**Hand-over after the visit to the student flying team**

They need a heavy-lift quadcopter drone that carries water to small fires at a wildfire competition and puts it down in a steady stream straight below. They build two a year, one to fly and one as a spare, in a teaching workshop with plain machines.

What they asked for:

- 2 litres (2 kg) of water, emptied on command in under 90 seconds.
- 15 minutes of hover with the tank full, landing with a fifth of the charge left.
- Thrust of at least twice the full weight. Ready to fly and full, no more than 13 kg.
- It stands in a bay 1.8 m square, with the propellers in any position, and under a 0.7 m shelf.
- They fly from rough grass, so tank, pump and nozzle stay at least 150 mm above the ground.
- A level landing at 1.5 m/s with a full tank must break nothing.
- Light rain, spray and splashes while filling; air up to 35 °C.
- It flies itself by satellite position, and carries a small computer, plus a camera that looks ahead and down and a rangefinder that looks straight down.

What it must work with: they own a stock of six-cell lithium packs, 22.2 V, 10 Ah, 120 A, 170 x 67 x 56 mm and 1.32 kg each, with female XT90 plugs on their leads. Packs are changed in the field without tools.

Handling: one person must be able to cut all power from outside, by hand. The tank is filled from a jug while the aircraft stands on its legs, and comes off for cleaning. A broken arm or leg is exchanged by itself with hand tools.

Processes and suppliers are open.

---

**What the water and the landing ask for**

I add up the mass first, as an estimate to be weighed: frame, legs and dome 3.5 kg, motors and propellers 1.4, electronics 0.9, packs with holders 2.95, dry water gear 0.8. That is 9.6 kg dry and 11.6 kg full. My budget was 8.5 kg dry, so I size every load for the heavier figure.

- Hover: 11.6 x 9.81 = 114 N, or 28 N a rotor. Full thrust is set at 75 N a rotor.
- Landing at 1.5 m/s, taken as 15 g: 11.6 x 147 / 4 = 430 N on each foot, 400 N on the full tank, 200 N on each pack.

**Choices that fix the layout**

| Choice | Taken | Alternative, and why it loses |
|---|---|---|
| Propellers | 28 inch | 24 inch: hover power rises by 28/24 to 1,480 W, which gives 14.4 min. 32 inch: with the same gap the span is 1.83 m |
| Packs | two, in series | One: about 10 min. Four: 14.5 kg |
| Frame | two 2 mm plates, 36 mm apart | One 4 mm plate: over 240 MPa of bending at an arm's lug, against about 10 MPa of pull or push |
| Plates | 7075-T6 | Carbon laminate saves about 0.4 kg, but cools the speed controllers less well |
| Leg tube | 12 x 8 mm | 10 x 6 mm: 640 MPa at 430 N, over the 600 it bears |
| Water | pumped | Gravity through the same 3 mm jet: 0.8 l/min at best, falling with the level |

The tank hangs in the middle, between the packs, so the balance hardly changes as it empties. The avionics sit above, under a dome.

**Four equal rotors**

Each propeller is screwed straight to its motor; there is no gearing. The motors are alike; for the two directions of turning, the propellers differ in hand and two motors run in reverse.

| Each rotor | Needs | Motor gives |
|---|---|---|
| Hover | 0.9 N m, 2,350 rpm | 1.5 N m for good, at 16 A |
| Full thrust | 2.3 N m, 3,800 rpm | 0.095 N m/A x 25 A = 2.4 N m |

The speeds and torques are estimates until a thrust stand confirms them. Hover should take up to 1,270 W. Two packs hold 444 Wh, so four fifths last 355 / 1,270 = 0.28 h.

**Holding an arm that can still come out**

Each arm is an 18 x 14 mm carbon tube. Full thrust bends it with 75 N x 416 mm = 31 N m where it leaves its plug, which is 86 MPa. The plug sits in a corner block, and a split saddle grips the tube again 47 mm further in. Blocks and saddles tie the plates into one beam: 75 N x 483 mm over 38 mm puts 950 N into each plate.

To change an arm, part the three motor connectors, pull out the arm's seal, slacken two saddle bolts, take out two plug screws and slide it out. The dome stays on. The arms rise 2.5 degrees outward, so their tubes drain toward the box; a silicone bung round the phase leads stops that. The motor mount's 4 mm plate runs into its clamp through an R6 fillet, at an estimated 105 MPa.

**Legs as the only springs**

The legs splay 20 degrees to feet on a 490 mm square. At 430 N a tube sees 430 x 127 mm = 55 N m at its socket, or 400 MPa. If the feet slide freely, an energy balance gives an estimated 490 MPa. The fitting then takes about 71 N m: 270 MPa at the socket's root and 420 in the fillet. 6061 would yield there, so it is 7075-T6.

**Water, from jug to jet**

The straight part of the tank holds 106 x 154 x 123 mm = 2.0 litres; flare and sump make up for the air left on top. The filler looks up 40 mm behind the frame, in a splash guard that sheds spills rearward. The pump hangs under the sump, so its inlet is flooded. It is rated at 2 l/min at 0.5 bar. That flow leaves the jet at 4.7 m/s, which takes 0.11 bar before losses. A check valve that opens at 0.07 bar, against about 0.02 bar of head, stops siphoning.

The sump is screwed on, so that the tank can be cleaned. A 3 mm O-ring lies in a groove 2.25 mm deep, so the groove sets its squeeze at a quarter, whatever the torque of the fourteen screws.

**Current, cables and the stop**

In series the packs give 44.4 V. Each controller is limited to 22 A, so with 1 A for the electronics the aircraft draws 89 A at full thrust; in hover it draws 29 A. The link between the packs runs through a 70 A fuse and out to a bridged key on the left, seen from the front; pulling it cuts all power. Packs and key have female halves and the airframe male ones, so the key can't go on a pack.

Main leads meet at a power board in the middle of the box. The phase leads run inside the arms, and the camera's and rangefinder's leads pass grommets wide enough for their plugs. Payload power leaves through one three-pole plug. Two service plugs hang behind the pump on short leads and end 152 mm above the ground; with leads 140 mm longer they would trail in the grass.

**Air in, rain out**

Slots in three walls have baffles behind them that stand 10 mm higher than the slots. A hooded fan in the dome draws air over the controllers and across the avionics, at an estimated 14 K over the outside air.

**How two aircraft a year are made**

Injection moulds don't pay at this number; only the dome needs a form. Flat work is cut from sheet, and most hollow work is printed.

| Pieces | Material | Process, and what it asks |
|---|---|---|
| Plates | 7075-T6 | laser; all features are outlines |
| Hanger | 5052-H32 | laser, folded along two lines; inside radius 3 mm |
| Blocks, plugs, saddles, motor clamps | 6061-T6 | milled; inner corners rounded |
| Leg fittings | 7075-T6 | milled |
| Spacers, mast foot, puck seat | 6061-T6 | turned |
| Walls | PETG | filament print, standing, for round insert holes |
| Tank, sump, lance head | PA12 | powder print, dipped in epoxy; open for powder and coat |
| Pack holders, gates, hood, small brackets | PA12 | powder print |
| Dome | ABS | vacuum formed; sloping sides |
| Feet | TPU | turned, then cut flat at the sole |
| Nozzle, coupling, filler collar | PVC | turned |
| Arm and nozzle seals | silicone | laser |
| Tray | phenolic laminate | routed |

Motors, propellers, carbon tubes, controllers, avionics, pump, plugs and the sump's O-ring are bought.

**Build order and field work**

The lower plate is filled first: hanger, fuse, board, three controllers, pack holders. Blocks and legs follow, then arms, walls and the front controller. The upper plate comes down with its avionics on. The tank is built aside and takes four screws. Motors, dome and packs follow, then the propellers, and the power key last.

A pack slides out behind a hinged gate, held by a thumb screw and a sprung catch. A leg comes off with four screws.

**Against the brief**

| Target | Verdict |
|---|---|
| Two a year | met; the only form is the dome's, and laser cutting and powder printing, beyond plain machines, have to be ordered out |
| 2 litres | met: 2.0 + 0.3 in flare and sump - 0.2 for trapped air, baffle and bosses = 2.1 litres |
| Under 90 s, steady stream | to be tested; about 60 s at the pump's rating |
| 15 min hover | to be tested; worked out at 16.8 min |
| Twice the weight in thrust | to be tested; 300 / 114 = 2.6 in a short climb, missed in a long one, eased back to about 1.35 |
| 13 kg full | to be tested on the scales; estimated 11.6 kg |
| 1.8 m bay, 0.7 m shelf | met: 1.63 m over the discs, 614 mm to the aerial's tip |
| 150 mm of clearance | met: 167 mm under the nozzle, 179 under the pump's screws |
| 1.5 m/s level landing | to be tested; margin 1.2 on sliding feet |
| Rain, filling splashes, 35 °C | to be tested |
| Autopilot, computer, camera, rangefinder | all fitted, the camera 30 degrees below level; flying by itself is to be tested |
| Their packs, changed without tools | met: the sleeve is 70 x 59 mm inside, the gate clamps lengths of 168 to 173 mm, and screw, catch and plugs work by hand |
| Power cut by hand | missed with the rotors turning; met with them at rest |
| Tank off; arm or leg changed alone | met: four screws and a plug for the tank, four screws for a leg; four for an arm, and three more to move its motor to a spare tube, bonded to its plug beforehand |

Weak spots:

- A landing on one foot first is not covered. Rough grass makes it likely, so the load on a single leg has to be worked out before release, and tube and fitting made thicker if they don't bear it.
- The main plugs bear 45 A for good and 90 A for a climb, and the main fuse is rated at 70 A, so 89 A is for short climbs only. A blown fuse drops the aircraft, so I set the autopilot's limit on battery current to 45 A, with a time constant of 10 s. It then eases the thrust back in a long climb, to about (44 / 28)^(2/3) = 1.35 times the full weight. Whether fuse and plugs stay cool enough with that has to be tested at 35 °C; long climbs become slower, on less than twice the weight. The team has yet to say how long that thrust must last; if for good, main plugs, leads and fuse must bear 28 x 2^1.5 + 1 = 80 A, and the motors 1.8 N m.
- The key is reached between the discs on its own side; with rotors turning, disarm by radio before reaching for it. In case the radio fails, the key needs a pull handle that runs out below the discs to their outer edge, held so that it can't rise into a rotor, and its socket, which hangs on its leads, must be fixed to the frame. The handle is nearly 600 mm long, so what carries it without shaking the key loose in flight has to be worked out; whether one hand parts them without dragging the aircraft along, and the handle's hold in the downwash, have to be tested.
- The board's converters are still to be measured.

The model below doesn't have the key's handle and fixed socket yet. They hold up its release: I let neither aircraft fly without them, nor before its current limit is set and its legs are shown to bear a landing on one foot.

design.py (build123d, millimetres) builds the pieces and their assembly, and ends with product, the parts list, where each made piece names the folder of its shop programs. Its other words: bodies: what moves as one, the first standing still; joins: how the copies of a body hold; joints: a tree, each at 0 in the pose drawn; after: joints that move first; holds_by: the pair that keeps a setting, or hand, or load; stops: copies that meet at the end of a range; cables: drawn only; order: each copy with the way it comes from, and how far; show: about six seconds of the product at work; comes_out: pulls right out; limbs: a latch, tab or flap that bends as part of its piece; carries: the load of its use; yearly: how many are made in a year; spec: the ratings, loads, sizes and flows of such a product; drives: what moves each axis; tools: tool points with their payload; balances: it walks, flies, swims or balances. Part 1 of 4:

FILE: design.py
"""Heavy-lift X quadcopter with a water tank: four direct-drive 28 inch rotors on carbon arms."""
from math import acos, cos, radians, sin, sqrt, tan

from build123d import *


UP = (Align.CENTER, Align.CENTER, Align.MIN)
DOWN = (Align.CENTER, Align.CENTER, Align.MAX)
SIDES = (-1, 1)
M3, M4 = 3, 4
M3_CORE, M4_CORE = 2.5, 3.3
PITCH = {M3: 0.5, M4: 0.7}
M3_CLEAR, M4_CLEAR = 3.4, 4.5
INSERT_L = {M3: 5, M4: 6}  # heat-set inserts, in holes 1 mm over the thread and 2 to 3 mm deeper
LEAD_IN = 0.5
BOND = 0.2  # glue gap: on the diameter of a machined seat, on each side of a printed one
GROMMET, GROMMET_HOLE = (12, 8, 16), 12.2  # groove, bore, flange
WIDE_GROMMET, WIDE_GROMMET_HOLE = (16, 12, 21), 16.2  # its bore passes a signal plug, 11 across corners
PIN_D, PIN_L, PIN_SEAT, PIN_CORE, PIN_DEEP, PIN_CLEAR = 3, 6, 3.02, 2.8, 4.2, 3.2  # ISO 2338 dowels in reamed seats
PLUG_GRIP = 0.01  # a side, on the contacts of electric plugs

# Centre box
BOX_HALF, BOX_H, BOX_Z = 150, 36, 400
PLATE_T, PLATE_R = 2, 2.5
BELLY_Z, ROOF_Z = BOX_Z - PLATE_T, BOX_Z + BOX_H
DECK_Z = ROOF_Z + PLATE_T
WALL_T, WALL_GAP, WALL_SCREW_X, WALL_SCREW_IN, WALL_BOSS_D = 2.4, 0.5, 66, 5, 9
WALL_H = BOX_H - 0.2  # one layer under the gap between the plates
VENT_W, VENT_H, VENT_R, VENT_SILL, VENT_PITCH, VENTS = 6, 16, 1, 2, 10, 11
BAFFLE_GAP, BAFFLE_T, BAFFLE_H, BAFFLE_FALL = 7, 1.8, 28, 2  # water trap behind the slots
NOSE_VENT, NOSE_VENT_Y, END_VENT, END_VENT_AT = (32, 8), -141.5, (22, 10), (42, -108)  # ahead of and beside the front speed controller
SPACER_D, SPACER_TAP, SPACER_AT = 8, 11, (24, 66)
WINDOW_R, WINDOW_SIZE, ACCESS_D = 116, (44, 44), 8.5  # in the upper plate, for air, cables and the pack holders' screws
BOARD_WINDOW = (108, 68)  # over the power board's sockets

# Corners and arms: x runs out along the arm
ARM_ANGLES = (-135, -45, 45, 135)
DIHEDRAL = 2.5
BLOCK_R, BLOCK_L, BLOCK_W = 214, 36, 54
BLOCK_BOLTS, BLOCK_TAP = [(x, y) for x in (-14, 14) for y in (-22.5, 22.5)], 8  # tapped from above and from below
BLOCK_PINS = [(0, s * 22.5) for s in SIDES]  # dowels into the lower plate
BLOCK_POCKET, BLOCK_POCKET_R, BLOCK_POCKET_DEEP = (20, 24), 2.5, 5
PLUG_W, PLUG_H, PLUG_R, PLUG_PROUD, PLUG_PLAY = 36, 28, 4.5, 4, 0.2
PLUG_SCREW_Y, PLUG_TAP, PLUG_LIP, PLUG_SEAT_X = 13, 8, 1.2, 17  # the plug's collar stops on a seat in the block
ARM_D, ARM_BORE, ARM_FROM, ARM_TO = 18, 14, -54, 401
SADDLE_R, SADDLE_L, SADDLE_MOUTH, ARM_NOSE = 167, 12, 1.5, 1  # second grip of the tube; the two chamfers lift a slack saddle
CLAMP_W, CLAMP_L, CLAMP_SLIT, CLAMP_R = 36, 25, 0.6, 2
CLAMP_BOLTS, CAP_RELIEF = [(0, s * 13.5) for s in SIDES], 4  # the cap's threads start below the bolts' plain shanks
MOUNT_H, CAP_H = 15, 13  # above and below the tube's axis
MOUNT_D, MOUNT_T, MOUNT_BORE, MOUNT_FILLET = 62, 4, 20, 6
MOTOR_X = 438
CLAMP_X = ARM_TO - CLAMP_L / 2
PHASE_D, ARM_SEAL_D, ARM_SEAL_T, ARM_SEAL_X = 3, 15, 4, 365  # bung round the phase leads, inboard of the mount's screw
TUBE_HOLE = 3.1  # two in one line, for the plug's dowel and the mount's screw, which keep the motor upright

# Motor, 8108 pancake: heights from its mounting face
MOTOR_D, MOTOR_H, MOTOR_BASE_D, MOTOR_PCD = 87, 27, 76, 36
BELL_Z, BELL_RIM_Z = 8, 20
STATOR_D, STATOR_BORE, STATOR_Z, STATOR_H = 81, 54, 10, 8
SLOTS, POLES, AIR_GAP = 36, 42, 0.3
BEARING_BORE, BEARING_D, BEARING_W, BEARING_Z = 15, 24, 5, (2, 16)  # 6802
BULLET_R, BULLET_L = 3.1, 44
LEAD_ANGLE, MOTOR_POSE = -25, (0, 0, 90, -90)  # the rear motors' leads leave sideways

# Propeller, 28 x 9.2. A row: radius, leading edge's y and z, chord, blade angle, thickness
PROP_HUB, PROP_HUB_T, PROP_PILOT, PROP_PCD = (46, 33), 7, 10, 20
BLADE = [(14, 14.5, 0, 29, 0, 6.4), (30, 15, 0.3, 29, 3, 6.4), (48, 16, 2, 32, 11, 6), (70, 19, 3, 48, 18, 5.6),
         (95, 21.5, 3.5, 64, 17.5, 5.4), (120, 23, 3.5, 72, 14.5, 5.2), (150, 23, 3.5, 68, 11.5, 4.8),
         (190, 22, 3, 60, 9.5, 4.2), (240, 20.5, 2.5, 50, 8.5, 3.5), (290, 17, 2, 39, 7.5, 2.8),
         (325, 12.5, 2, 30, 7, 2.2), (345, 7, 1.5, 19, 6.5, 1.6), (355.5, -1, 1, 6, 6.5, 0.9)]
BLADE_CAMBER = 0.04
PROP_POSE = (89, 82, 11, 102)
SPIN = (-1, 1, -1, 1)  # 1: anticlockwise from above
WASHER_D, WASHER_T = 28, 2

# Legs
LEG_R, LEG_SPLAY, LEG_L, LEG_D, LEG_BORE = 210, 20, 400, 12, 8
LEG_PLATE_T, SOCKET_D, SOCKET_L, SOCKET_DEEP, SOCKET_FILLET = 5, 16, 28, 28, 3
WITNESS_D, WITNESS_AT = 2.5, 21  # epoxy comes out here once the joint is full
LEG_Z = BELLY_Z - LEG_PLATE_T
SLEEVE_D, SLEEVE_L, SLEEVE_GRIP = 15, 20, 0.15
FOOT_D, FOOT_SEAT, FOOT_MOUTH = 38, 5, 17.5  # from the ball's centre to the tube's end, and to the face round its mouth
FOOT_Z = LEG_Z - LEG_L * cos(radians(LEG_SPLAY))

DOME_HALF, DOME_FACE, DOME_H, DOME_SLOPE, DOME_R, DOME_T = 140, 70, 76, 41, 30, 1.6
BRIM_FACE, BRIM_R, BRIM_HOLE = 112, 6, 7  # the brim runs out to the lugs and clears the saddle bolts' heads
MAST_AT, MAST_D, MAST_BORE, MAST_HOLE = (0, 98), 8, 6, 10.2
LEDGE_Z, LEDGE_W, LEDGE_L, LEDGE_R, LEDGE_DRAFT = 60, 24, 28, 3.5, 8  # level seat for the mast's grommet on the dome's back
MAST_GROMMET, LEAD_GROMMET, DOME_PANEL = (10, 7, 14), (13.2, 3, 16), 1.5  # both grip what runs through them, against rain
MAST_FOOT_D, MAST_FOOT_H, MAST_HUB_D, MAST_SEAT, MAST_FLANGE, MAST_SCREW_Z, MAST_PIN_Y = 22, 26, 16, 12, 6, 20, 7
PUCK_D, PUCK_H, PUCK_RIM_Z, PUCK_Z, PUCK_LEAD_AT = 51, 14, 5, 552, (40, 44)
SEAT_D, SEAT_H, SEAT_DEEP, SEAT_HUB_D, SEAT_COLLAR_D, SEAT_SCREW_Z, SET_SCREW_L = 32, 18, 16, 12, 16, 12.5, 12
PUCK_SCREWS, PUCK_TAP = [(s * 12, 0) for s in SIDES], 5
FAN_S, FAN_T, FAN_PITCH, FAN_HOLE, FAN_BORE, FAN_HUB, FAN_BLADES, FAN_STRUT = 50, 10, 40, 4.3, 47.2, 25, 7, 2
FAN_ANGLE, FAN_Z, FAN_OPENING = 45, 31, 46  # in the dome's rear right face
HOOD_S, HOOD_H, HOOD_T, HOOD_POST_D = 54, 14, 2, 10
WHIP_AT, WHIP_L, WHIP_LEAN, SMA_D, SMA_L, SMA_HOLE = (55, -28), 100, 5, 6.35, 11, 6.5  # SMA bulkhead, 1/4-36
WHIP_WASHER = (18, 6.4, 1.6)  # ISO 7093 M6, inside the dome
AERIAL_BLOCK, AERIAL_BLOCK_Z, AERIAL_SCREW_X, AERIAL_SCREW_Z = (42, 9, 15), 428, 16.5, 3.5
STUB_D, STUB_L, STUB_SPLAY, STUB_X, STUB_Z, STUB_CAP = 3, 42, 33, 13, 9, (5, 8)
COAX_X, COAX_Z, COAX_GROMMET_AT = 9.5, 432, (0, -126)

# Avionics under the dome
TRAY, TRAY_WAIST, DAMPER_AT, DAMPER_H, DAMPER_NECK = (72, 110), (48, 74), (28, 47), 10, 6
TRAY_Z = DECK_Z + DAMPER_H
PILOT, PILOT_SCREWS = (44, 94, 17), (17, 20)
PILOT_PORTS = {"controller 0": (-14, -42), "receiver": (0, -42), "controller 1": (14, -42), "rangefinder": (-14, -33.5), "computer": (14, -33.5),
               "pump": (-14, -25), "power": (14, -25), "radio": (-14, 25), "button": (0, 25), "backup": (14, 25),
               "controller 3": (-14, 42), "puck": (0, 42), "controller 2": (14, 42)}
COMPUTER, COMPUTER_X, COMPUTER_SCREWS, COMPUTER_LIFT = (60, 90, 22), 82, (24, 38), 3
HEAT_PAD, HEAT_PAD_X = (36, 60, 3.5), 90  # leads the computer's heat into the upper plate
COMPUTER_PORTS, COMPUTER_INLET, COMPUTER_PLUG_L = {"pilot": (-22, -16), "camera": (-8, -38)}, (-21, -28), 8
RADIO, RADIO_X, RADIO_PORT = (30, 57, 13), -90, (4, 20)
RECEIVER, RECEIVER_Y, RECEIVER_PORT = (40, 22, 9), -104, (0, 4)
SIGNAL_PLUG, SIGNAL_DEEP = (10, 4.2, 6), 4  # 1.25 mm latching plug
BUTTON_D, BUTTON_L, BUTTON_AT = 12, 18, (88, 26)  # safety switch, M12 x 0.75, in the rear wall, well aside of the filler

# Power, inside the box
BOARD_HALF, BOARD_CORNER, BOARD_T, BOARD_HOLES, BOARD_HOLE_D = 56, 62, 1.6, (48, 14), 3.2
STANDOFF_L = 10
BOARD_Z = BOX_Z + STANDOFF_L
XT90, XT60, XT30, MR30 = (21, 10, 11), (15.5, 8, 7.2), (10.2, 5.2, 5), (12, 5, 3.5)  # width, thickness, pin pitch
XT60_PIN_R, XT60_PIN_D, XT60_L, XT60_MOUTH = 49, 2.7, 17, 15.4  # XT60PW-F: its mouth is 15.4 from its pins
MAIN_AT, MAIN_HOLE = (9, 34), 4.4
BOARD_PLUGS = {"power": (41, -19), "backup": (41, -5), "computer": (33, 0), "payload": (-41, -6), "pump": (-41, -20), "fan": (-41, 6)}
ESC, ESC_Y, ESC_SCREWS = (66, 38, 19), 117, (26, 12)
MAIN_PADS, PAYLOAD_GROMMET_AT, CAMERA_GROMMET_AT = [(-MAIN_AT[0], MAIN_AT[1]), MAIN_AT], (-63, -6), (52, -136)
SOCKETS_Y, SOCKETS_X, SOCKETS_BOLT_X, SOCKETS_DROP, SOCKETS_L = 117, 36, 56, 9, 16

# Packs
PACK, PACK_X, PACK_Z, PACK_PLAY = (56, 170, 67), 102, 352.5, 3
HOLDER_W, HOLDER_H, HOLDER_R, HOLDER_FRONT, HOLDER_END = 63, 75, 6, -94, 3
HOLDER_WINDOW, PANEL = (44, 56), (24, 32)
HOLDER_SCREWS, HEX_KEY_HOLE = (22, 60), 4
GATE_T, GATE_WINDOW, GATE_WINDOW_Z, GATE_OPEN = 8, (30, 36), 4, 150
HINGE_Z, HINGE_R, HINGE_HOLE, HINGE_HALF, KNUCKLE_HALF, HINGE_PLAY = -39, 4, 3.3, 22, 15, 0.3
LATCH_AT, LATCH_D, LATCH_BOSS, LATCH_TURNS = (38.5, 12), 14, 12, 12
LATCH_INSERT, LATCH_INSERT_HEAD = (6, 8), (8, 1)  # headed heat-set insert, flush with the boss
THUMB_L, THUMB_HEAD, THUMB_COLLAR, THUMB_KNURLS = 16, (16, 3.5), (8, 9.5), 46  # DIN 464 M4
KEEPER, KEEPER_SEAT, KEEPER_MOUTH = (3.5, 1.5), (6.4, 2), 5.6  # O-ring, squeezed in a seat in the gate: it brakes the thumb screw and keeps it there
CATCH_Z, CATCH_W, CATCH_T, CATCH_GAP, CATCH_ROOT, CATCH_ARM, CATCH_TAB = 22, 16, 3, 0.8, 8, 28, 12  # safety catch, opposite the thumb screw
LUG_W, LUG_BITE, LUG_RAMP, LUG_PLAY, CATCH_LIFT = 7, 2.5, 25, 0.5, 6  # its lug on the gate; ramp and lift in degrees
PAD_T, PAD_SQUEEZE = 12, 3  # it clamps packs from 168 to 173 long
HOLDER_L = HOLDER_END + PACK[1] + PAD_T - PAD_SQUEEZE
LINER_T, LINER_W, LINER_Y = 2, 10, (8, 160)  # two rings of foam tape take up the pack's play
PACK_LEAD_D, PACK_LEAD_Z = 5, 16
MAIN_FUSE, MAIN_FUSE_Y, MAIN_FUSE_BOLT_X = (18, 60, 14), -15, 13  # under the lower plate, over the tank
KEY_AT, KEY_DROOP, KEY_SOCKET_L = (-212, 45, 300), 22, 13
KEY_LEAD_GAP, KEY_RIB_X = 4.7, 18
SERVICE_PLUG, SERVICE_POLES = (13.6, 5.2), [(-4, 0), (1, 0), (5, -1), (5, 1)]  # XT30(2+2): plus, minus and two signal poles
SERVICE_PLUG_L, BOOT_L, BOOT_LAP, BOOT_NECK, BOOT_T, BOOT_GRIP = 20, 20, 4, (5.5, 3), 1, 0.3  # heat-shrink boot on the right service plug
PAYLOAD_PLUG_AT, PAYLOAD_PLUG_TURN = (-92, 45, 311), -13

# Water payload
TANK, TANK_Y, TANK_Z, TANK_T, TANK_R = (112, 160), -5, 207, 3, 8
TANK_H, FUNNEL_H, SUMP, SUMP_Y = 160, 16, (84, 60), 15
FLANGE_T, FLANGE_W, FLANGE_SCREW_IN, FLANGE_GRID, FUNNEL_IN, FLARE_H = 6, 16, 6, (4, 5), 11, 12  # screws across and along
CORD_D, GROOVE_W, GROOVE_DEEP, GROOVE_IN, GROOVE_R = 3, 4, 2.25, 12, 11  # for an O-ring 134 x 3, inside the screws
SUMP_SCREW, SUMP_WASHER = ("ISO4762", M4, 12), (9, 0.8)
SEAM_Z = FUNNEL_H + FLANGE_T
CELL_R, CELL_PITCH, CELL_DEEP, CELL_Z, CELL_ROWS = 8, 17, 1, 257, 6  # honeycomb on the tank's flanks, over a plain band
CREASE_Z, CREASE_W, CREASE_DEEP = 330, 1.5, 0.6  # line across the tank's front
HANGER_T, HANGER_LEG_X, HANGER_LEG_W, HANGER_SCREW_Z = 3, 43, 18, 351
HANGER_WAIST, HANGER_WINDOW = 38, (38, 108)
FILLER_Z, FILLER_SLOPE, FILLER_Y, FILLER_TOP, FILLER_BEND, FILLER_D, FILLER_BORE = 343, 7, 190, 402, 18, 28, 22
COLLAR_D, COLLAR_H, COLLAR_SOCKET, COLLAR_BORE, COLLAR_BORE_L, CAP_THREAD, CAP_PITCH = 34, 28, 10, 26, 8, 24, 1.5
CAP_D, CAP_GRIP, CAP_LAND, CAP_PLUG, CAP_GROOVE, CAP_VENT = 36, 8, 7, 17, (22.8, 2.6), 1.5
GUARD_R, GUARD_T, GUARD_H, GUARD_LIP, GUARD_FLOOR, GUARD_FALL, GUARD_PLAY = 35, 2, 34, 2, -5, 6, 0.5  # heights from the filler's mouth
PUMP, PUMP_AT, PUMP_INLET_Y, PUMP_SCREWS = (32, 50, 25), (-26, 10), -10, [(-11, -19), (11, 19)]
PUMP_SPIGOT, PUMP_SPIGOT_L, PUMP_OUT_Z, WATER_BORE = 10, 8, -13, 6
STRAINER_D, STRAINER_H = 14, 18
HOSE_D, HOSE_BORE, HOSE_BEND, HOSE_SQUEEZE, BARB_L, RISER_Y, RISER_X = 12, 8, 25, 0.4, 14, -94, -8
HEAD_Z, HEAD_H, HEAD_EAR, HEAD_SCREWS = 322, 24, 6, [(-20, 12), (31, 12)]
LANCE_AT, LANCE_D, LANCE_BORE, LANCE_SEAT = (14, -103), 21.3, 15.8, 12  # 1/2 inch schedule 40 pipe
COUPLING_D, COUPLING_H, COUPLING_Z, COUPLING_STUD, STUD_RELIEF, NOZZLE_THREAD, NOZZLE_PITCH = 28, 14, 228, 18, 2.4, 20, 1.5
SEAL_D, SEAL_BORE, SEAL_T, SEAL_SQUEEZE = 27, 19, 8, 1.5
NOZZLE_D, NOZZLE_BODY, SPOUT_D, SPOUT_L, NOZZLE_TAP, JET_D, THROAT_D = 28, 30, 18, 24, 18, 3, 10
NOZZLE_GROOVES = (7, 13, 19)
NOZZLE_Z, THROAT_FLOOR = COUPLING_Z - SEAL_T + SEAL_SQUEEZE, 8 - NOZZLE_BODY - SPOUT_L
VALVE_L, VALVE_BORE, VALVE_GROOVE = 12, 4, (7.6, 2.1)
CLIP_Z, CLIP_BORE, CLIP_T, CLIP_W, CLIP_REACH = 268, 4, 1.2, 10, 10  # P-clip on the tank's back

# Nose sensors, in the shadow under the box
CAMERA, CAMERA_AT, CAMERA_TILT = (36, 30, 34), (0, -137, 364), 30
CAMERA_PLATE, CAMERA_PLATE_Y, CHEEK_T = (60, 56, 4), -128, 4
FINDER, FINDER_AT, FINDER_BOLT_X, FINDER_DROP = (22, 20, 13), (-55, -128), 15, 14


def four(x, y):
    return [(a * x, b * y) for a in SIDES for b in SIDES]


def turned(points, angles=(0, 90, 180, 270)):
    return [tuple(Vector(x, y).rotate(Axis.Z, a))[:2] for a in angles for x, y in points]


def at(points, z, turn=Rot()):
    return [Pos(x, y, z) * turn for x, y in points]


def ring(pcd):
    return turned([(pcd / 2, 0)])


def octagon(half, face):
    return turned([(half, -face), (half, face)])


def on_corners(points, radius):
    return turned([(radius + x, y) for x, y in points], ARM_ANGLES)


SPACERS = turned([(s * SPACER_AT[0], SPACER_AT[1]) for s in SIDES])
WALL_SCREWS = turned([(s * WALL_SCREW_X, WALL_SCREW_IN - BOX_HALF) for s in SIDES])
CORNER_BOLTS = on_corners(BLOCK_BOLTS, BLOCK_R)
SADDLE_BOLTS = on_corners(CLAMP_BOLTS, SADDLE_R)
PLUG_SCREWS = on_corners([(0, s * PLUG_SCREW_Y) for s in SIDES], BLOCK_R)
ESC_HOLES = turned([(x, y - ESC_Y) for x, y in four(*ESC_SCREWS)])  # the first four, at the nose, also carry the camera
HOLDER_HOLES = [(s * PACK_X + x, y) for s in SIDES for x, y in four(*HOLDER_SCREWS)]
FINDER_BOLTS = [(FINDER_AT[0] + s * FINDER_BOLT_X, FINDER_AT[1]) for s in SIDES]
SOCKETS_BOLTS = [(s * SOCKETS_BOLT_X, SOCKETS_Y) for s in SIDES]
FUSE_BOLTS = [(s * MAIN_FUSE_BOLT_X, MAIN_FUSE_Y) for s in SIDES]
COMPUTER_HOLES = [(COMPUTER_X + x, y) for x, y in four(*COMPUTER_SCREWS)]
SENSOR_GROMMETS = [PAYLOAD_GROMMET_AT, CAMERA_GROMMET_AT, FINDER_AT]
CORNER_PINS, MAST_PIN = on_corners(BLOCK_PINS, BLOCK_R), (MAST_AT[0], MAST_AT[1] + MAST_PIN_Y)
BULLETS = turned([(0, BULLET_R)], (0, 120, 240))  # the three phases, side by side
FAN_SCREWS = four(FAN_PITCH / 2, FAN_PITCH / 2)
SADDLE_Z = BOX_H / 2 - (BLOCK_R - SADDLE_R) * tan(radians(DIHEDRAL))  # the tube's axis over the lower plate
LOWER_PLATE_HOLES = {
    M3_CLEAR: CORNER_BOLTS + SADDLE_BOLTS + WALL_SCREWS + ESC_HOLES + FINDER_BOLTS + SOCKETS_BOLTS + FUSE_BOLTS + four(*BOARD_HOLES),
    M4_CLEAR: SPACERS + HOLDER_HOLES, GROMMET_HOLE: MAIN_PADS, WIDE_GROMMET_HOLE: SENSOR_GROMMETS, PIN_CLEAR: CORNER_PINS}
UPPER_PLATE_HOLES = {
    M3_CLEAR: CORNER_BOLTS + SADDLE_BOLTS + WALL_SCREWS + PLUG_SCREWS + COMPUTER_HOLES,
    M4_CLEAR: SPACERS + [MAST_AT], DAMPER_NECK: four(*DAMPER_AT), ACCESS_D: [(x, y) for x, y in HOLDER_HOLES if abs(x) > PACK_X],
    GROMMET_HOLE: [COAX_GROMMET_AT], PIN_CLEAR: [MAST_PIN]}
TRAY_HOLES = {M3_CLEAR: four(*PILOT_SCREWS), DAMPER_NECK: four(*DAMPER_AT)}
ARM_TILT = Rot(0, -DIHEDRAL, 0)
ALONG_ARM = Plane.YZ.rotated((0, -DIHEDRAL, 0))
ALONG_LEG = Plane.XY.rotated((0, -LEG_SPLAY, 0))
FAN_FACE = Rot(0, 0, FAN_ANGLE) * Pos((DOME_HALF + DOME_FACE) / sqrt(2) - (FAN_Z - DOME_T) * tan(radians(DOME_SLOPE)), 0, FAN_Z) * Rot(0, 90 - DOME_SLOPE, 0)  # x runs downhill


def holes(table):
    with BuildSketch() as sketch:
        for d, places in table.items():
            with Locations(places):
                Circle(d / 2)
    return sketch.sketch


def lathe(points):
    """A solid of revolution about z from its (radius, z) outline."""
    with BuildPart() as body:
        with BuildSketch(Plane.XZ):
            with BuildLine():
                Polyline(points, close=True)
            make_face()
        revolve(axis=Axis.Z)
    return body.part


def tube(d, bore, length):
    with BuildPart() as body:
        Cylinder(d / 2, length, align=UP)
        Cylinder(bore / 2, length, align=UP, mode=Mode.SUBTRACT)
    return body.part


def hexagon(high, flats=5.5, bore=M3):
    with BuildPart() as body:
        with BuildSketch():
            RegularPolygon(flats / 2, 6, major_radius=False, rotation=30)
            Circle(bore / 2, mode=Mode.SUBTRACT)
        extrude(amount=high)
    return body.part


def round_edges(part, radius):
    return part.edges().filter_by(GeomType.CIRCLE).filter_by(lambda e: abs(e.radius - radius) < 0.01)


# ---- Centre box

def plate_outline():
    """Blocks and saddles tie the two plates into one beam: an arm's moment pulls on one and pushes on the other, 950 N at full thrust."""
    with BuildSketch() as sketch:
        Rectangle(2 * BOX_HALF, 2 * BOX_HALF)
        for angle in ARM_ANGLES[:2]:
            Rectangle(2 * BLOCK_R + BLOCK_L, BLOCK_W, rotation=angle)
        fillet(sketch.vertices(), PLATE_R)
    return sketch.sketch


def make_lower_plate():
    """Also the heat sink of the four speed controllers, which are screwed flat on it."""
    with BuildPart() as plate:
        with BuildSketch():
            add(plate_outline())
            with Locations((0, NOSE_VENT_Y)):  # air for the front controller; the other three have slots in their walls
                SlotOverall(*NOSE_VENT, mode=Mode.SUBTRACT)
            with Locations([(s * END_VENT_AT[0], END_VENT_AT[1]) for s in SIDES]):
                SlotOverall(*END_VENT, rotation=90, mode=Mode.SUBTRACT)
            add(holes(LOWER_PLATE_HOLES), mode=Mode.SUBTRACT)
        extrude(amount=PLATE_T)
    return plate.part


def make_upper_plate():
    with BuildPart() as plate:
        with BuildSketch():
            add(plate_outline())
            with PolarLocations(WINDOW_R, 3, FAN_ANGLE + 90, 270):  # none under the fan, so that its air crosses the avionics
                RectangleRounded(*WINDOW_SIZE, 8, mode=Mode.SUBTRACT)
            RectangleRounded(*BOARD_WINDOW, 8, mode=Mode.SUBTRACT)
            add(holes(UPPER_PLATE_HOLES), mode=Mode.SUBTRACT)
        extrude(amount=PLATE_T)
    return plate.part


def wall():
    """Outer face on y = 0. Both ends turn out along the arms, and are cut square so that the wall slides out between the corner blocks."""
    bend = BOX_HALF - BLOCK_W / sqrt(2)
    reach, blunt = (BLOCK_R - BLOCK_L / 2 - BLOCK_W / 2) / sqrt(2) - WALL_GAP - bend, 0.8
    outer = [(bend, 0), (bend + reach - blunt, blunt - reach), (bend + reach, blunt - reach)]
    inner = [(bend + reach, WALL_T * sqrt(2) - reach), (bend + WALL_T * tan(radians(22.5)), WALL_T)]
    with BuildPart() as body:
        with BuildSketch():
            Polygon(*outer, *inner, *[(-x, y) for x, y in reversed(outer + inner)], align=None)
            with Locations([(s * WALL_SCREW_X, WALL_SCREW_IN) for s in SIDES]):
                Circle(WALL_BOSS_D / 2)
                Rectangle(WALL_BOSS_D, WALL_SCREW_IN, align=(Align.CENTER, Align.MAX))
        extrude(amount=WALL_H)
        chamfer(round_edges(body.part, WALL_BOSS_D / 2), LEAD_IN)
        for z, align in ((0, UP), (WALL_H, DOWN)):
            with Locations([(s * WALL_SCREW_X, WALL_SCREW_IN, z) for s in SIDES]):
                Cylinder((M3 + 1) / 2, INSERT_L[M3] + 2, align=align, mode=Mode.SUBTRACT)
    return body.part


def make_front_wall():
    screw_z = AERIAL_BLOCK_Z + AERIAL_SCREW_Z - BOX_Z
    with BuildPart() as body:
        add(wall())
        with BuildSketch(*[Plane.YZ.offset(s * AERIAL_SCREW_X) for s in SIDES]):  # bosses for the aerial block, clear of the vent below
            Polygon((0, screw_z - 2 * WALL_BOSS_D), (WALL_BOSS_D, screw_z - WALL_BOSS_D / 2), (WALL_BOSS_D, WALL_H - LEAD_IN), (WALL_BOSS_D - LEAD_IN, WALL_H), (0, WALL_H), align=None)
        extrude(amount=WALL_BOSS_D / 2, both=True)
        with BuildSketch(Plane.XZ):
            with Locations([(s * AERIAL_SCREW_X, screw_z) for s in SIDES]):
                Circle((M3 + 1) / 2)
            with Locations([(s * COAX_X, COAX_Z - BOX_Z) for s in SIDES]):
                Circle(1.5)
        extrude(amount=-INSERT_L[M3] - 2, mode=Mode.SUBTRACT)
    return body.part


def vented_wall():
    """Behind the slots the air climbs over a baffle that stands 10 above them. Water strikes it, and runs out again down the sloping floor."""
    half, back = ((VENTS - 1) * VENT_PITCH + VENT_W) / 2, WALL_T + BAFFLE_GAP
    with BuildPart() as body:
        add(wall())
        Box(2 * (half + BAFFLE_T), back + BAFFLE_T, BAFFLE_H, align=(Align.CENTER, Align.MIN, Align.MIN))
        with BuildSketch(Plane.YZ):
            Polygon((WALL_T, VENT_SILL), (back, VENT_SILL + BAFFLE_FALL), (back, BAFFLE_H), (WALL_T, BAFFLE_H), align=None)
        extrude(amount=half, both=True, mode=Mode.SUBTRACT)
        with BuildSketch(Plane.XZ):
            with Locations((0, VENT_SILL + VENT_H / 2)):
                with GridLocations(VENT_PITCH, 0, VENTS, 1):
                    RectangleRounded(VENT_W, VENT_H, VENT_R)
        extrude(amount=-WALL_T, mode=Mode.SUBTRACT)
    return body.part


def make_side_wall():
    return vented_wall()


def make_rear_wall():
    with BuildPart() as body:
        add(vented_wall())
        with BuildSketch(Plane.XZ):
            with Locations(BUTTON_AT):
                Circle(BUTTON_D / 2 + 0.2)
        extrude(amount=-WALL_T, mode=Mode.SUBTRACT)
    return body.part


def make_spacer():
    with BuildPart() as body:
        Cylinder(SPACER_D / 2, BOX_H, align=UP)
        chamfer(body.edges().filter_by(GeomType.CIRCLE), 0.3)
        for z, align in ((0, UP), (BOX_H, DOWN)):
            with Locations((0, 0, z)):
                Cylinder(M4 / 2, SPACER_TAP, align=align, mode=Mode.SUBTRACT)
        Cylinder(M4_CORE / 2, BOX_H, align=UP, mode=Mode.SUBTRACT)
    return body.part


# ---- Arms

def make_corner_block():
    with BuildPart() as block:
        Box(BLOCK_L, BLOCK_W, BOX_H)
        with BuildSketch(ALONG_ARM):
            RectangleRounded(PLUG_W, PLUG_H, PLUG_R)
        extrude(amount=BLOCK_L, both=True, mode=Mode.SUBTRACT)
        with BuildSketch(ALONG_ARM.offset(PLUG_SEAT_X)):
            RectangleRounded(PLUG_W + 2 * PLUG_LIP, PLUG_H + 2 * PLUG_LIP, PLUG_R + PLUG_LIP)
        extrude(amount=PLUG_PROUD, mode=Mode.SUBTRACT)
        chamfer(block.faces().filter_by(ALONG_ARM)[0].inner_wires()[0].edges(), LEAD_IN)
        for side in SIDES:
            with BuildSketch(Plane.XZ.offset(side * BLOCK_W / 2)):
                RectangleRounded(*BLOCK_POCKET, BLOCK_POCKET_R)
            extrude(amount=-side * BLOCK_POCKET_DEEP, mode=Mode.SUBTRACT)
        for z, align in ((-BOX_H / 2, UP), (BOX_H / 2, DOWN)):
            with Locations([(x, y, z) for x, y in BLOCK_BOLTS]):
                Cylinder(M3 / 2, BLOCK_TAP, align=align, mode=Mode.SUBTRACT)
                Cylinder(M3_CORE / 2, BLOCK_TAP + 2, align=align, mode=Mode.SUBTRACT)
        with Locations([(0, s * PLUG_SCREW_Y) for s in SIDES]):
            Cylinder(M3_CLEAR / 2, BOX_H, align=UP, mode=Mode.SUBTRACT)
        with Locations([(x, y, -BOX_H / 2) for x, y in BLOCK_PINS]):
            Cylinder(PIN_SEAT / 2, PIN_DEEP, align=UP, mode=Mode.SUBTRACT)
            Cylinder(PIN_CORE / 2, PIN_DEEP + 0.8, align=UP, mode=Mode.SUBTRACT)
    return block.part


def make_arm_plug():
    """Doweled and bonded on the tube; it slides into the corner block up to its collar and keeps the arm from rolling."""
    with BuildPart() as plug:
        with BuildSketch(Plane.YZ.offset(-BLOCK_L / 2)):
            RectangleRounded(PLUG_W - PLUG_PLAY, PLUG_H - PLUG_PLAY, PLUG_R)
        extrude(amount=BLOCK_L / 2 + PLUG_SEAT_X)
        with BuildSketch(Plane.YZ.offset(PLUG_SEAT_X)):
            RectangleRounded(PLUG_W + 2 * PLUG_LIP - PLUG_PLAY, PLUG_H + 2 * PLUG_LIP - PLUG_PLAY, PLUG_R + PLUG_LIP)
        extrude(amount=BLOCK_L / 2 + PLUG_PROUD - PLUG_SEAT_X)
        Cylinder((ARM_D + BOND) / 2, 2 * BLOCK_L, rotation=(0, 90, 0), mode=Mode.SUBTRACT)
        ends = plug.faces().filter_by(Axis.X).sort_by(Axis.X)
        chamfer(ends[0].edges() + ends[-1].edges(), LEAD_IN)
        Cylinder(PIN_SEAT / 2, PLUG_H, align=UP, mode=Mode.SUBTRACT)
        with Locations(Rot(0, DIHEDRAL, 0)):
            with Locations([(0, s * PLUG_SCREW_Y, PLUG_H / 2 - PLUG_TAP) for s in SIDES]):
                Cylinder(M3 / 2, PLUG_H, align=UP, mode=Mode.SUBTRACT)
                Cylinder(M3_CORE / 2, 2, align=DOWN, mode=Mode.SUBTRACT)
    return plug.part


def saddle(low, high, hole):
    """Half of the inner tube clamp; z = 0 is on the tube's axis."""
    with BuildPart() as body:
        with Locations((0, 0, low)):
            Box(SADDLE_L, CLAMP_W, high - low, align=UP)
        with BuildSketch(ALONG_ARM):
            Circle(ARM_D / 2)
        extrude(amount=SADDLE_L, both=True, mode=Mode.SUBTRACT)
        with Locations(Pos(SADDLE_L / 2, 0, SADDLE_L / 2 * tan(radians(DIHEDRAL))) * Rot(0, 90, 0)):
            Cone(ARM_D / 2 - SADDLE_MOUTH, ARM_D / 2 + SADDLE_MOUTH, 2 * SADDLE_MOUTH, align=DOWN, mode=Mode.SUBTRACT)
        with Locations(CLAMP_BOLTS):
            Hole(hole / 2)
    return body.part


def make_lower_saddle():
    return saddle(-SADDLE_Z, -CLAMP_SLIT / 2, M3)


def make_upper_saddle():
    return saddle(CLAMP_SLIT / 2, BOX_H - SADDLE_Z, M3_CLEAR)


def make_arm_tube():
    with BuildPart() as arm:
        add(tube(ARM_D, ARM_BORE, ARM_TO - ARM_FROM))
        chamfer(round_edges(arm.part, ARM_BORE / 2), LEAD_IN)  # where the phase leads enter and leave
        chamfer(round_edges(arm.part, ARM_D / 2).sort_by(Axis.Z)[0], ARM_NOSE)
        with Locations([Pos(0, 0, x - ARM_FROM) * Rot(0, -90, 0) for x in (0, CLAMP_X)]):
            Cylinder(TUBE_HOLE / 2, ARM_D, align=UP, mode=Mode.SUBTRACT)
    return arm.part


def make_arm_seal():
    """Drawn at its free size. The bore squeezes it on to the three phase leads, so that no water runs down the arm into the box."""
    with BuildPart() as seal:
        with BuildSketch():
            Circle(ARM_SEAL_D / 2)
            add(holes({PHASE_D: BULLETS}), mode=Mode.SUBTRACT)
        extrude(amount=ARM_SEAL_T)
    return seal.part


def mount_outline():
    motor = MOTOR_X - CLAMP_X
    with BuildSketch() as sketch:
        with Locations(((motor - CLAMP_L / 2) / 2, 0)):
            RectangleRounded(motor + CLAMP_L / 2, CLAMP_W, CLAMP_R)
        with Locations((motor, 0)):
            Circle(MOUNT_D / 2)
        fillet(sketch.vertices().filter_by_position(Axis.X, CLAMP_L / 2, motor), 10)
    return sketch.sketch


def make_motor_mount():
    """Upper half of the tip clamp, in one with the motor's plate.
    Full thrust and the propeller's gyroscopic moment at 3 rad/s give 85 MPa at the plate's root, 105 in its fillet."""
    with BuildPart() as mount:
        with BuildSketch(Plane.XY.offset(MOUNT_H)):
            add(mount_outline())
        extrude(amount=CLAMP_SLIT / 2 - MOUNT_H)
        with BuildSketch(Plane.XZ):
            with Locations((CLAMP_L / 2, MOUNT_H - MOUNT_T)):
                RectangleRounded(2 * MOUNT_D, 2 * MOUNT_H, MOUNT_FILLET, align=(Align.MIN, Align.MAX))
        extrude(amount=MOUNT_D, both=True, mode=Mode.SUBTRACT)
        Cylinder(ARM_D / 2, 2 * CLAMP_L, rotation=(0, 90, 0), mode=Mode.SUBTRACT)
        with Locations(CLAMP_BOLTS):
            Hole(M3_CLEAR / 2)
        Hole(M3 / 2)  # for the locating screw
        with Locations((MOTOR_X - CLAMP_X, 0)):
            Cylinder(MOUNT_BORE / 2, MOUNT_H, align=UP, mode=Mode.SUBTRACT)
            with Locations(ring(MOTOR_PCD)):
                Cylinder(M4_CLEAR / 2, MOUNT_H, align=UP, mode=Mode.SUBTRACT)
    return mount.part


def make_clamp_cap():
    with BuildPart() as cap:
        with BuildSketch(Plane.XY.offset(-CAP_H)):
            RectangleRounded(CLAMP_L, CLAMP_W, CLAMP_R)
        extrude(amount=CAP_H - CLAMP_SLIT / 2)
        Cylinder(ARM_D / 2, CLAMP_L, rotation=(0, 90, 0), mode=Mode.SUBTRACT)
        with Locations(CLAMP_BOLTS):
            Hole(M3 / 2)
            Cylinder(M3_CLEAR / 2, CAP_RELIEF, align=DOWN, mode=Mode.SUBTRACT)
        chamfer(cap.faces().sort_by(Axis.Z)[0].outer_wire().edges(), LEAD_IN)
    return cap.part


# ---- Motor (one bought unit) and propeller

def make_motor_base():
    seat, rim, carrier = BEARING_D / 2, MOTOR_BASE_D / 2, STATOR_BORE / 2
    low, high = BEARING_Z[0] + BEARING_W, BEARING_Z[1]
    with BuildPart() as base:
        add(lathe([(seat, 0), (rim - 1, 0), (rim, 1), (rim, 4.6), (rim - 1.5, 4.6), (rim - 1.5, 1.5), (22, 1.5), (22, 7), (15, 7), (15, 13),
                   (carrier - 2, 13), (carrier - 2, 9), (carrier + 1, 9), (carrier + 1, STATOR_Z), (carrier, STATOR_Z), (carrier, STATOR_Z + STATOR_H),
                   (carrier - 2, STATOR_Z + STATOR_H), (carrier - 2, 15), (15, 15), (15, high + BEARING_W), (seat, high + BEARING_W),
                   (seat, high), (seat - 1, high), (seat - 1, low), (seat, low)]))
        with PolarLocations(29, 8, 22.5):
            Cylinder(6, 4, mode=Mode.SUBTRACT)  # air inlets
        with Locations(ring(MOTOR_PCD)):
            Cylinder(M4 / 2, 7, align=UP, mode=Mode.SUBTRACT)
        with PolarLocations(rim, 1, LEAD_ANGLE):
            Box(8, 11, 5, align=UP, mode=Mode.SUBTRACT)  # the leads' way out
    return base.part


def make_stator_core():
    with BuildPart() as core:
        with BuildSketch(Plane.XY.offset(STATOR_Z)):
            Circle(STATOR_D / 2)
            Circle(STATOR_D / 2 - 1, mode=Mode.SUBTRACT)
            with PolarLocations(STATOR_D / 2, SLOTS, 180 / SLOTS):
                Rectangle(3, 1.5, mode=Mode.SUBTRACT)
            with PolarLocations(34.5, SLOTS):
                Rectangle(11, 2.4)
            Circle(30)
            Circle(STATOR_BORE / 2, mode=Mode.SUBTRACT)
        extrude(amount=STATOR_H)
    return core.part


def make_stator_coils():
    with BuildPart() as coil:
        with BuildSketch(Plane.YZ.offset(30.5)):
            with Locations((0, STATOR_Z + STATOR_H / 2)):
                RectangleRounded(5, STATOR_H + 5, 2)
                Rectangle(2.4, STATOR_H, mode=Mode.SUBTRACT)
        extrude(amount=8.5)
    with BuildPart() as coils:
        add(lathe([(31.5, 6), (35, 6), (35, 8), (31.5, 8)]))  # the links from coil to coil
        with PolarLocations(0, SLOTS):
            add(coil.part)
    return coils.part


def make_magnet_ring():
    inside = STATOR_D / 2 + AIR_GAP
    with BuildPart() as magnets:
        with BuildSketch(Plane.XY.offset(BELL_Z)):
            Circle(MOTOR_D / 2)
            Circle(inside + 1.4, mode=Mode.SUBTRACT)
            with PolarLocations(inside + 0.9, POLES):
                Rectangle(1.8, 4.8)
        extrude(amount=BELL_RIM_Z - BELL_Z)
    return magnets.part


def make_magnet_retainer():
    return lathe([(39.5, BELL_Z), (39.5, BELL_Z - 3), (MOTOR_D / 2 - 1.5, BELL_Z - 3), (MOTOR_D / 2 - 0.5, BELL_Z - 2), (MOTOR_D / 2 - 0.5, BELL_Z)])


def make_motor_bell():
    shaft, rim, top = BEARING_BORE / 2, MOTOR_D / 2, BEARING_Z[1] + BEARING_W
    with BuildPart() as bell:
        add(lathe([(3, BEARING_Z[0]), (shaft, BEARING_Z[0]), (shaft, top), (shaft + 1, top), (shaft + 1, top + 0.6), (16, top + 0.6), (18, 22.5),
                   (rim - 3, 21), (rim - 3, BELL_RIM_Z), (rim, BELL_RIM_Z), (rim, 22), (rim - 1, 23), (17, 25), (15, MOTOR_H),
                   (PROP_PILOT / 2, MOTOR_H), (PROP_PILOT / 2, MOTOR_H + 3), (3, MOTOR_H + 3)]))
        with BuildSketch(Plane.XY.offset(BELL_RIM_Z)) as windows:
            Circle(rim - 5)
            Circle(19, mode=Mode.SUBTRACT)
            with PolarLocations(rim / 2, 6):
                Rectangle(rim, 6, mode=Mode.SUBTRACT)  # six spokes
            fillet(windows.vertices(), 2)
        extrude(amount=MOTOR_H, mode=Mode.SUBTRACT)
        with Locations([(x, y, top + 0.6) for x, y in ring(PROP_PCD)]):
            Cylinder(M3 / 2, MOTOR_H, align=UP, mode=Mode.SUBTRACT)
    return bell.part


def make_shaft_cap():
    return lathe([(0, 0.5), (8.5, 0.5), (8.5, BEARING_Z[0]), (3, BEARING_Z[0]), (3, 8), (0, 8)])


def make_bearing_inner():
    return tube(17.9, BEARING_BORE, BEARING_W)


def make_bearing_outer():
    return lathe([(9, 0.3), (10.5, 0.3), (10.5, 0), (BEARING_D / 2, 0), (BEARING_D / 2, BEARING_W), (10.5, BEARING_W), (10.5, BEARING_W - 0.3), (9, BEARING_W - 0.3)])


def aerofoil(hand, radius, y, z, chord, angle, thick):
    camber = BLADE_CAMBER * chord * min(angle / 6, 1)
    c, s, sides = cos(radians(angle)), sin(radians(angle)), []
    for side in SIDES:
        points = []
        for k in range(9):
            f = (k / 8) ** 2
            rise = 4 * camber * f * (1 - f) + side * sqrt(f) * (1.3 * (thick - 0.5) * (1 - f) + 0.25)
            points.append(Vector(radius, hand * (y - f * chord * c - rise * s), z - f * chord * s + rise * c))
        sides.append(Edge.make_spline(points, parameters=list(range(9))))
    return Wire([*sides, Edge.make_line(sides[0] @ 1, sides[1] @ 1)])


def propeller(hand):
    blade = Solid.make_loft([aerofoil(hand, *row) for row in BLADE])
    with BuildPart() as prop:
        with BuildSketch():
            RectangleRounded(*PROP_HUB, 6)
        extrude(amount=PROP_HUB_T / 2, both=True)
        with PolarLocations(0, 2):
            add(blade)
        Cylinder(PROP_PILOT / 2, PROP_HUB_T, mode=Mode.SUBTRACT)
        with Locations(ring(PROP_PCD)):
            Cylinder(1.6, PROP_HUB_T, mode=Mode.SUBTRACT)
    return prop.part


def make_propeller_ccw():
    return propeller(1)


def make_propeller_cw():
    return propeller(-1)


def make_propeller_washer():
    with BuildPart() as washer:
        with BuildSketch():
            Circle(WASHER_D / 2)
            add(holes({M3_CLEAR: ring(PROP_PCD)}), mode=Mode.SUBTRACT)
        extrude(amount=WASHER_T)
    return washer.part


# ---- Legs

def make_leg_fitting():
    """Origin: where the leg's axis meets the underside of the plate.
    A full aircraft that lands at 1.5 m/s on feet that slide freely puts 71 N m into it: 270 MPa at the socket's root and 420 in its fillet, hence 7075, which yields at 500."""
    with BuildPart() as fitting:
        with BuildSketch(ALONG_LEG.offset(-SOCKET_L)):
            Circle(SOCKET_D / 2)
        extrude(amount=2 * SOCKET_L)
        split(bisect_by=Plane.XY.offset(1), keep=Keep.BOTTOM)
        with BuildSketch():
            with Locations((BLOCK_R - LEG_R, 0)):
                RectangleRounded(BLOCK_L, BLOCK_W, PLATE_R)
        extrude(amount=LEG_PLATE_T)
        fillet(fitting.edges().filter_by(GeomType.ELLIPSE), SOCKET_FILLET)
        with BuildSketch(ALONG_LEG.offset(-SOCKET_L)):
            Circle((LEG_D + BOND) / 2)
        extrude(amount=SOCKET_DEEP, mode=Mode.SUBTRACT)
        chamfer(round_edges(fitting.part, (LEG_D + BOND) / 2).sort_by(Axis.Z)[0], LEAD_IN)
        with Locations(ALONG_LEG.location * Pos(0, 0, -WITNESS_AT) * Rot(90, 0, 0)):
            Cylinder(WITNESS_D / 2, SOCKET_D, align=UP, mode=Mode.SUBTRACT)
        with Locations([(BLOCK_R - LEG_R + x, y) for x, y in BLOCK_BOLTS]):
            Cylinder(M3_CLEAR / 2, LEG_PLATE_T, align=UP, mode=Mode.SUBTRACT)
    return fitting.part


def make_leg_tube():
    """The legs are the landing's only springs. Full, at 1.5 m/s, a tube sees 490 MPa of its 600 with no grip under the feet, and 350 at a friction of 0.2."""
    return tube(LEG_D, LEG_BORE, LEG_L + FOOT_SEAT - SOCKET_L + SOCKET_DEEP)


def make_leg_sleeve():
    bore = LEG_D / 2 - SLEEVE_GRIP
    return lathe([(bore, 0), (LEG_D / 2 + 0.6, 0), (SLEEVE_D / 2, SLEEVE_L - 4), (SLEEVE_D / 2, SLEEVE_L), (bore, SLEEVE_L)])


def make_foot():
    """Solid polyurethane, 90 Shore A, which takes the edge off a landing; the leg comes in along z."""
    with BuildPart() as foot:
        Sphere(FOOT_D / 2)
        split(bisect_by=Plane.XY.offset(FOOT_MOUTH), keep=Keep.BOTTOM)
        split(bisect_by=Plane.XY.rotated((0, LEG_SPLAY, 0)).offset(-FOOT_Z))  # sole
        with Locations((0, 0, -FOOT_SEAT)):
            Cylinder(LEG_D / 2 + BOND, FOOT_D, align=UP, mode=Mode.SUBTRACT)
        chamfer(round_edges(foot.part, LEG_D / 2 + BOND).sort_by(Axis.Z)[-1], LEAD_IN)
    return foot.part


# ---- Dome, mast and aerials

def dome_form(inset):
    """The dome's outside as a solid, or what lies `inset` within it."""
    slope = radians(DOME_SLOPE)
    shift = inset / cos(slope) - (DOME_T + 2) * tan(slope)
    with BuildPart() as ledge:
        with BuildSketch(Plane.XY.offset(LEDGE_Z - inset)):
            with Locations((MAST_AT[0], MAST_AT[1] - LEDGE_L / 2)):
                SlotCenterToCenter(LEDGE_L, LEDGE_W - 2 * inset * tan(radians(45 - LEDGE_DRAFT / 2)), rotation=90)
        extrude(amount=-LEDGE_Z / 2, taper=-LEDGE_DRAFT)
        fillet(ledge.faces().sort_by(Axis.Z)[-1].edges(), LEDGE_R - inset)
    with BuildPart() as body:
        with BuildSketch(Plane.XY.offset(-2)):
            Polygon(*octagon(DOME_HALF - shift, DOME_FACE - shift * tan(radians(22.5))), align=None)
        extrude(amount=DOME_H + 2 - inset, taper=DOME_SLOPE)
        fillet(body.edges().filter_by(lambda e: e.center().Z > 0), DOME_R - inset)
        add(ledge.part)
    return body.part


def dome_rim():
    with BuildSketch() as sketch:
        Polygon(*octagon(BOX_HALF, BRIM_FACE), align=None)
        fillet(sketch.vertices(), BRIM_R)
    return sketch.sketch


DOME_HOLES = {M3_CLEAR: WALL_SCREWS, SMA_HOLE: [WHIP_AT], MAST_HOLE: [MAST_AT], GROMMET_HOLE: [PUCK_LEAD_AT], BRIM_HOLE: SADDLE_BOLTS}


def make_dome():
    with BuildPart() as dome:
        add(dome_form(0))
        split(bisect_by=Plane.XY)
        extrude(dome_rim(), amount=DOME_T)
        add(dome_form(DOME_T), mode=Mode.SUBTRACT)
        extrude(holes(DOME_HOLES), amount=DOME_H, mode=Mode.SUBTRACT)
        extrude(FAN_FACE * holes({FAN_OPENING: [(0, 0)], M4_CLEAR: FAN_SCREWS}), amount=2 * DOME_T, both=True, mode=Mode.SUBTRACT)
    return dome.part

def make_fan_frame():
    """Origin on the outlet face; the air flows toward -z."""
    with BuildPart() as frame:
        with BuildSketch():
            RectangleRounded(FAN_S, FAN_S, 4.2)
            add(holes({FAN_BORE: [(0, 0)], FAN_HOLE: FAN_SCREWS}), mode=Mode.SUBTRACT)
        extrude(amount=FAN_T)
        with BuildSketch():
            Circle(FAN_HUB / 2)
            with PolarLocations(0, 3, -90):
                Rectangle(FAN_BORE / 2 + 0.5, 3.8, align=(Align.MIN, Align.CENTER))
        extrude(amount=FAN_STRUT)
    return frame.part


def make_fan_rotor():
    low, high = FAN_STRUT + 0.4, FAN_T - 0.5
    with BuildPart() as blade:
        with BuildSketch(Plane.YZ.offset(FAN_HUB / 2 - 2)):
            with Locations((0, (low + high) / 2)):
                Rectangle(9, 0.8, rotation=38)
        extrude(amount=(FAN_BORE - FAN_HUB) / 2 + 1)
    with BuildPart() as rotor:
        with Locations((0, 0, low)):
            Cylinder(FAN_HUB / 2, high - low, align=UP)
        with PolarLocations(0, FAN_BLADES):
            add(blade.part)
    return rotor.part


def make_fan_hood():
    """Keeps rain and fingers out of the fan: shut on its uphill half, open toward +x. It is bedded on sealant."""
    with BuildPart() as hood:
        with BuildSketch():
            RectangleRounded(HOOD_S, HOOD_S, (HOOD_S - FAN_PITCH) / 2)
        extrude(amount=HOOD_H)
        chamfer(hood.faces().sort_by(Axis.Z)[-1].edges(), 1)
        with BuildSketch(Plane.XY.offset(HOOD_T)):
            RectangleRounded(HOOD_S - 2 * HOOD_T, HOOD_S - 2 * HOOD_T, HOOD_POST_D / 2)
            Rectangle(HOOD_S, HOOD_S + 2, align=(Align.MIN, Align.CENTER))
            with Locations(FAN_SCREWS):
                Circle(HOOD_POST_D / 2 + 0.5, mode=Mode.SUBTRACT)
        extrude(amount=HOOD_H - 2 * HOOD_T, mode=Mode.SUBTRACT)
        Cylinder(FAN_OPENING / 2 - 1, HOOD_T, align=UP, mode=Mode.SUBTRACT)
        with Locations(FAN_SCREWS):
            Cylinder((M4 + 1) / 2, INSERT_L[M4] + 2, align=UP, mode=Mode.SUBTRACT)
    return hood.part


def make_mast_foot():
    """A dowel into the upper plate and a set screw through the mast fix the compass's heading."""
    floor, bore, hub = MAST_FOOT_H - MAST_SEAT, (MAST_D + BOND) / 2, MAST_HUB_D / 2
    with BuildPart() as foot:
        add(lathe([(M4 / 2, 0), (MAST_FOOT_D / 2, 0), (MAST_FOOT_D / 2, MAST_FLANGE), (hub, MAST_FLANGE + 3), (hub, MAST_FOOT_H - LEAD_IN),
                   (hub - LEAD_IN, MAST_FOOT_H), (bore + LEAD_IN, MAST_FOOT_H), (bore, MAST_FOOT_H - LEAD_IN), (bore, floor), (M4 / 2, floor)]))
        with Locations(Pos(0, 0, MAST_SCREW_Z) * Rot(-90, 0, 0)):
            Cylinder(M3 / 2, MAST_HUB_D, align=UP, mode=Mode.SUBTRACT)
        with Locations((0, MAST_PIN_Y)):
            Cylinder(PIN_SEAT / 2, PIN_DEEP, align=UP, mode=Mode.SUBTRACT)
            Cylinder(PIN_CORE / 2, PIN_DEEP + 0.5, align=UP, mode=Mode.SUBTRACT)
    return foot.part


MAST_Z, SEAT_Z = DECK_Z + MAST_FOOT_H - MAST_SEAT, PUCK_Z - SEAT_H
MAST_SCREW_HEIGHTS = (SEAT_Z + SEAT_SCREW_Z, DECK_Z + MAST_SCREW_Z)


def make_mast():
    with BuildPart() as mast:
        add(tube(MAST_D, MAST_BORE, SEAT_Z + SEAT_DEEP - MAST_Z))
        with Locations([Pos(0, 0, z - MAST_Z) * Rot(-90, 0, 0) for z in MAST_SCREW_HEIGHTS]):
            Cylinder(TUBE_HOLE / 2, MAST_D, align=UP, mode=Mode.SUBTRACT)
    return mast.part


def make_puck_seat():
    """Its set screw passes through the hole in the mast and presses the far wall against the bore, so it goes back on one way only."""
    bore, hub, collar = (MAST_D + BOND) / 2, SEAT_HUB_D / 2, SEAT_COLLAR_D / 2
    with BuildPart() as seat:
        add(lathe([(bore, LEAD_IN), (bore + LEAD_IN, 0), (hub - LEAD_IN, 0), (hub, LEAD_IN), (hub, SEAT_SCREW_Z - 4.5), (collar, SEAT_SCREW_Z - 2.5),
                   (collar, SEAT_DEEP), (SEAT_D / 2, SEAT_DEEP), (SEAT_D / 2, SEAT_H), (0, SEAT_H), (0, SEAT_DEEP), (bore, SEAT_DEEP)]))
        with Locations(Pos(0, 0, SEAT_SCREW_Z) * Rot(-90, 0, 0)):
            Cylinder(M3 / 2, SEAT_D, align=UP, mode=Mode.SUBTRACT)
        with Locations(PUCK_SCREWS):
            Cylinder(PIN_CLEAR / 2, SEAT_H, align=UP, mode=Mode.SUBTRACT)
    return seat.part


def make_puck():
    r = PUCK_D / 2
    with BuildPart() as puck:
        with BuildSketch(Plane.XZ):
            with BuildLine():
                Polyline((0, PUCK_H), (0, 0), (SEAT_D / 2, 0))
                Bezier((SEAT_D / 2, 0), (r - 3, 1), (r, PUCK_RIM_Z - 2), (r, PUCK_RIM_Z))
                Bezier((r, PUCK_RIM_Z), (r, PUCK_RIM_Z + 4), (r / 2, PUCK_H), (0, PUCK_H))
            make_face()
        revolve(axis=Axis.Z)
        with Locations(PUCK_SCREWS):
            Cylinder(M3 / 2, PUCK_TAP, align=UP, mode=Mode.SUBTRACT)
    return puck.part


def make_whip_aerial():
    """Origin on the dome's outside; its SMA stud points down."""
    with BuildPart() as whip:
        add(lathe([(0, -SMA_L), (SMA_D / 2, -SMA_L), (SMA_D / 2, 0), (6, 0), (6, 8), (0, 8)]))
        with Locations(Pos(0, 0, 6) * Rot(0, -WHIP_LEAN, 0)):
            add(lathe([(0, 0), (5.6, 0), (5.2, 16), (2.8, 48), (2, WHIP_L - 7), (1.2, WHIP_L - 6), (0, WHIP_L - 6)]))
    return whip.part


def make_whip_washer():
    return tube(*WHIP_WASHER)


def make_whip_nut():
    return hexagon(2.5, 8, SMA_D)


def stub_place(side):
    return Pos(side * STUB_X, -AERIAL_BLOCK[1] / 2, STUB_Z) * Rot(0, side * STUB_SPLAY, 0)


def make_aerial_block():
    """Holds the receiver's two aerials in a V; its back lies on the front wall."""
    _, deep, high = AERIAL_BLOCK
    with BuildPart() as block:
        Box(*AERIAL_BLOCK, align=(Align.CENTER, Align.MAX, Align.MIN))
        chamfer(block.faces().sort_by(Axis.Y)[0].edges(), 1)
        with Locations((0, 0, 1.5)):
            Box(2 * COAX_X + 5, 2 * deep - 4, STUB_Z - 2.5, align=UP, mode=Mode.SUBTRACT)  # room for the leads
        with Locations([stub_place(s) for s in SIDES]):
            Cylinder(STUB_D / 2 + BOND, high, align=UP, mode=Mode.SUBTRACT)
            Cylinder(1, 8, mode=Mode.SUBTRACT)
        with Locations(Plane.XZ.offset(deep)):
            with Locations([(s * AERIAL_SCREW_X, AERIAL_SCREW_Z) for s in SIDES]):
                Hole(M3_CLEAR / 2)
    return block.part


def make_stub_aerial():
    cap, neck = STUB_CAP[0] / 2, STUB_L - STUB_CAP[1]
    return lathe([(0, 0), (STUB_D / 2, 0), (STUB_D / 2, neck), (cap, neck), (cap, STUB_L - 1), (cap - 1, STUB_L), (0, STUB_L)])


# ---- Avionics

def make_tray():
    """Waisted, so that fingers reach the power board's sockets on both sides."""
    with BuildPart() as tray:
        with BuildSketch() as outline:
            Rectangle(*TRAY)
            with Locations([(s * TRAY[0] / 2, 0) for s in SIDES]):
                Rectangle(TRAY[0] - TRAY_WAIST[0], TRAY_WAIST[1], mode=Mode.SUBTRACT)
            fillet(outline.vertices(), 5)
            add(holes(TRAY_HOLES), mode=Mode.SUBTRACT)
        extrude(amount=PLATE_T)
    return tray.part


def make_damper():
    neck, top = DAMPER_NECK / 2, DAMPER_H + PLATE_T
    return lathe([(1.5, -PLATE_T - 1.5), (4, -PLATE_T - 1.5), (4, -PLATE_T), (neck, -PLATE_T), (neck, 0), (4.5, 0), (6.5, 3), (6.5, DAMPER_H - 3),
                  (4.5, DAMPER_H), (neck, DAMPER_H), (neck, top), (4, top), (4, top + 1.5), (1.5, top + 1.5), (1.5, DAMPER_H - 1), (4.8, DAMPER_H - 3.5), (4.8, 3.5), (1.5, 1)])


def unit(size, ports=(), screws=(), tapped=7):
    """A cased electronic unit, with keyed signal sockets on top and M3 holes below."""
    with BuildPart() as case:
        with BuildSketch():
            RectangleRounded(*size[:2], 3)
        extrude(amount=size[2])
        chamfer(case.faces().sort_by(Axis.Z)[-1].edges(), 1)
        if ports:
            with Locations([(x, y, size[2] - SIGNAL_DEEP) for x, y in ports]):
                add(make_signal_plug(0), mode=Mode.SUBTRACT)
        if screws:
            with Locations(screws):
                Cylinder(M3 / 2, tapped, align=UP, mode=Mode.SUBTRACT)
    return case.part


def make_signal_plug(grip=PLUG_GRIP):
    with BuildPart() as plug:
        Box(SIGNAL_PLUG[0] + 2 * grip, *SIGNAL_PLUG[1:], align=UP)
        with Locations((0, SIGNAL_PLUG[1] / 2)):
            Box(3, 2, SIGNAL_PLUG[2], align=UP)  # key and latch
    return plug.part


def make_flight_controller():
    with BuildPart() as pilot:
        add(unit(PILOT, PILOT_PORTS.values(), four(*PILOT_SCREWS)))
        with Locations((0, 0, PILOT[2])):
            add(unit((38, 38, 14)))  # sensor cube
    return pilot.part


def make_computer():
    with BuildPart() as computer:
        add(unit(COMPUTER, COMPUTER_PORTS.values(), four(*COMPUTER_SCREWS)))
        with Locations((8, 4, COMPUTER[2])):
            with GridLocations(5, 0, 8, 1):
                Box(2.5, 66, 6, align=DOWN, mode=Mode.SUBTRACT)  # fins
        extrude(Pos(*COMPUTER_INLET, COMPUTER[2]) * keyed(XT30, 1), amount=-0.7 * XT30[1], mode=Mode.SUBTRACT)  # XT30 power inlet
    return computer.part


def make_heat_pad():
    """Drawn at its free thickness."""
    with BuildPart() as pad:
        Box(*HEAT_PAD)
    return pad.part
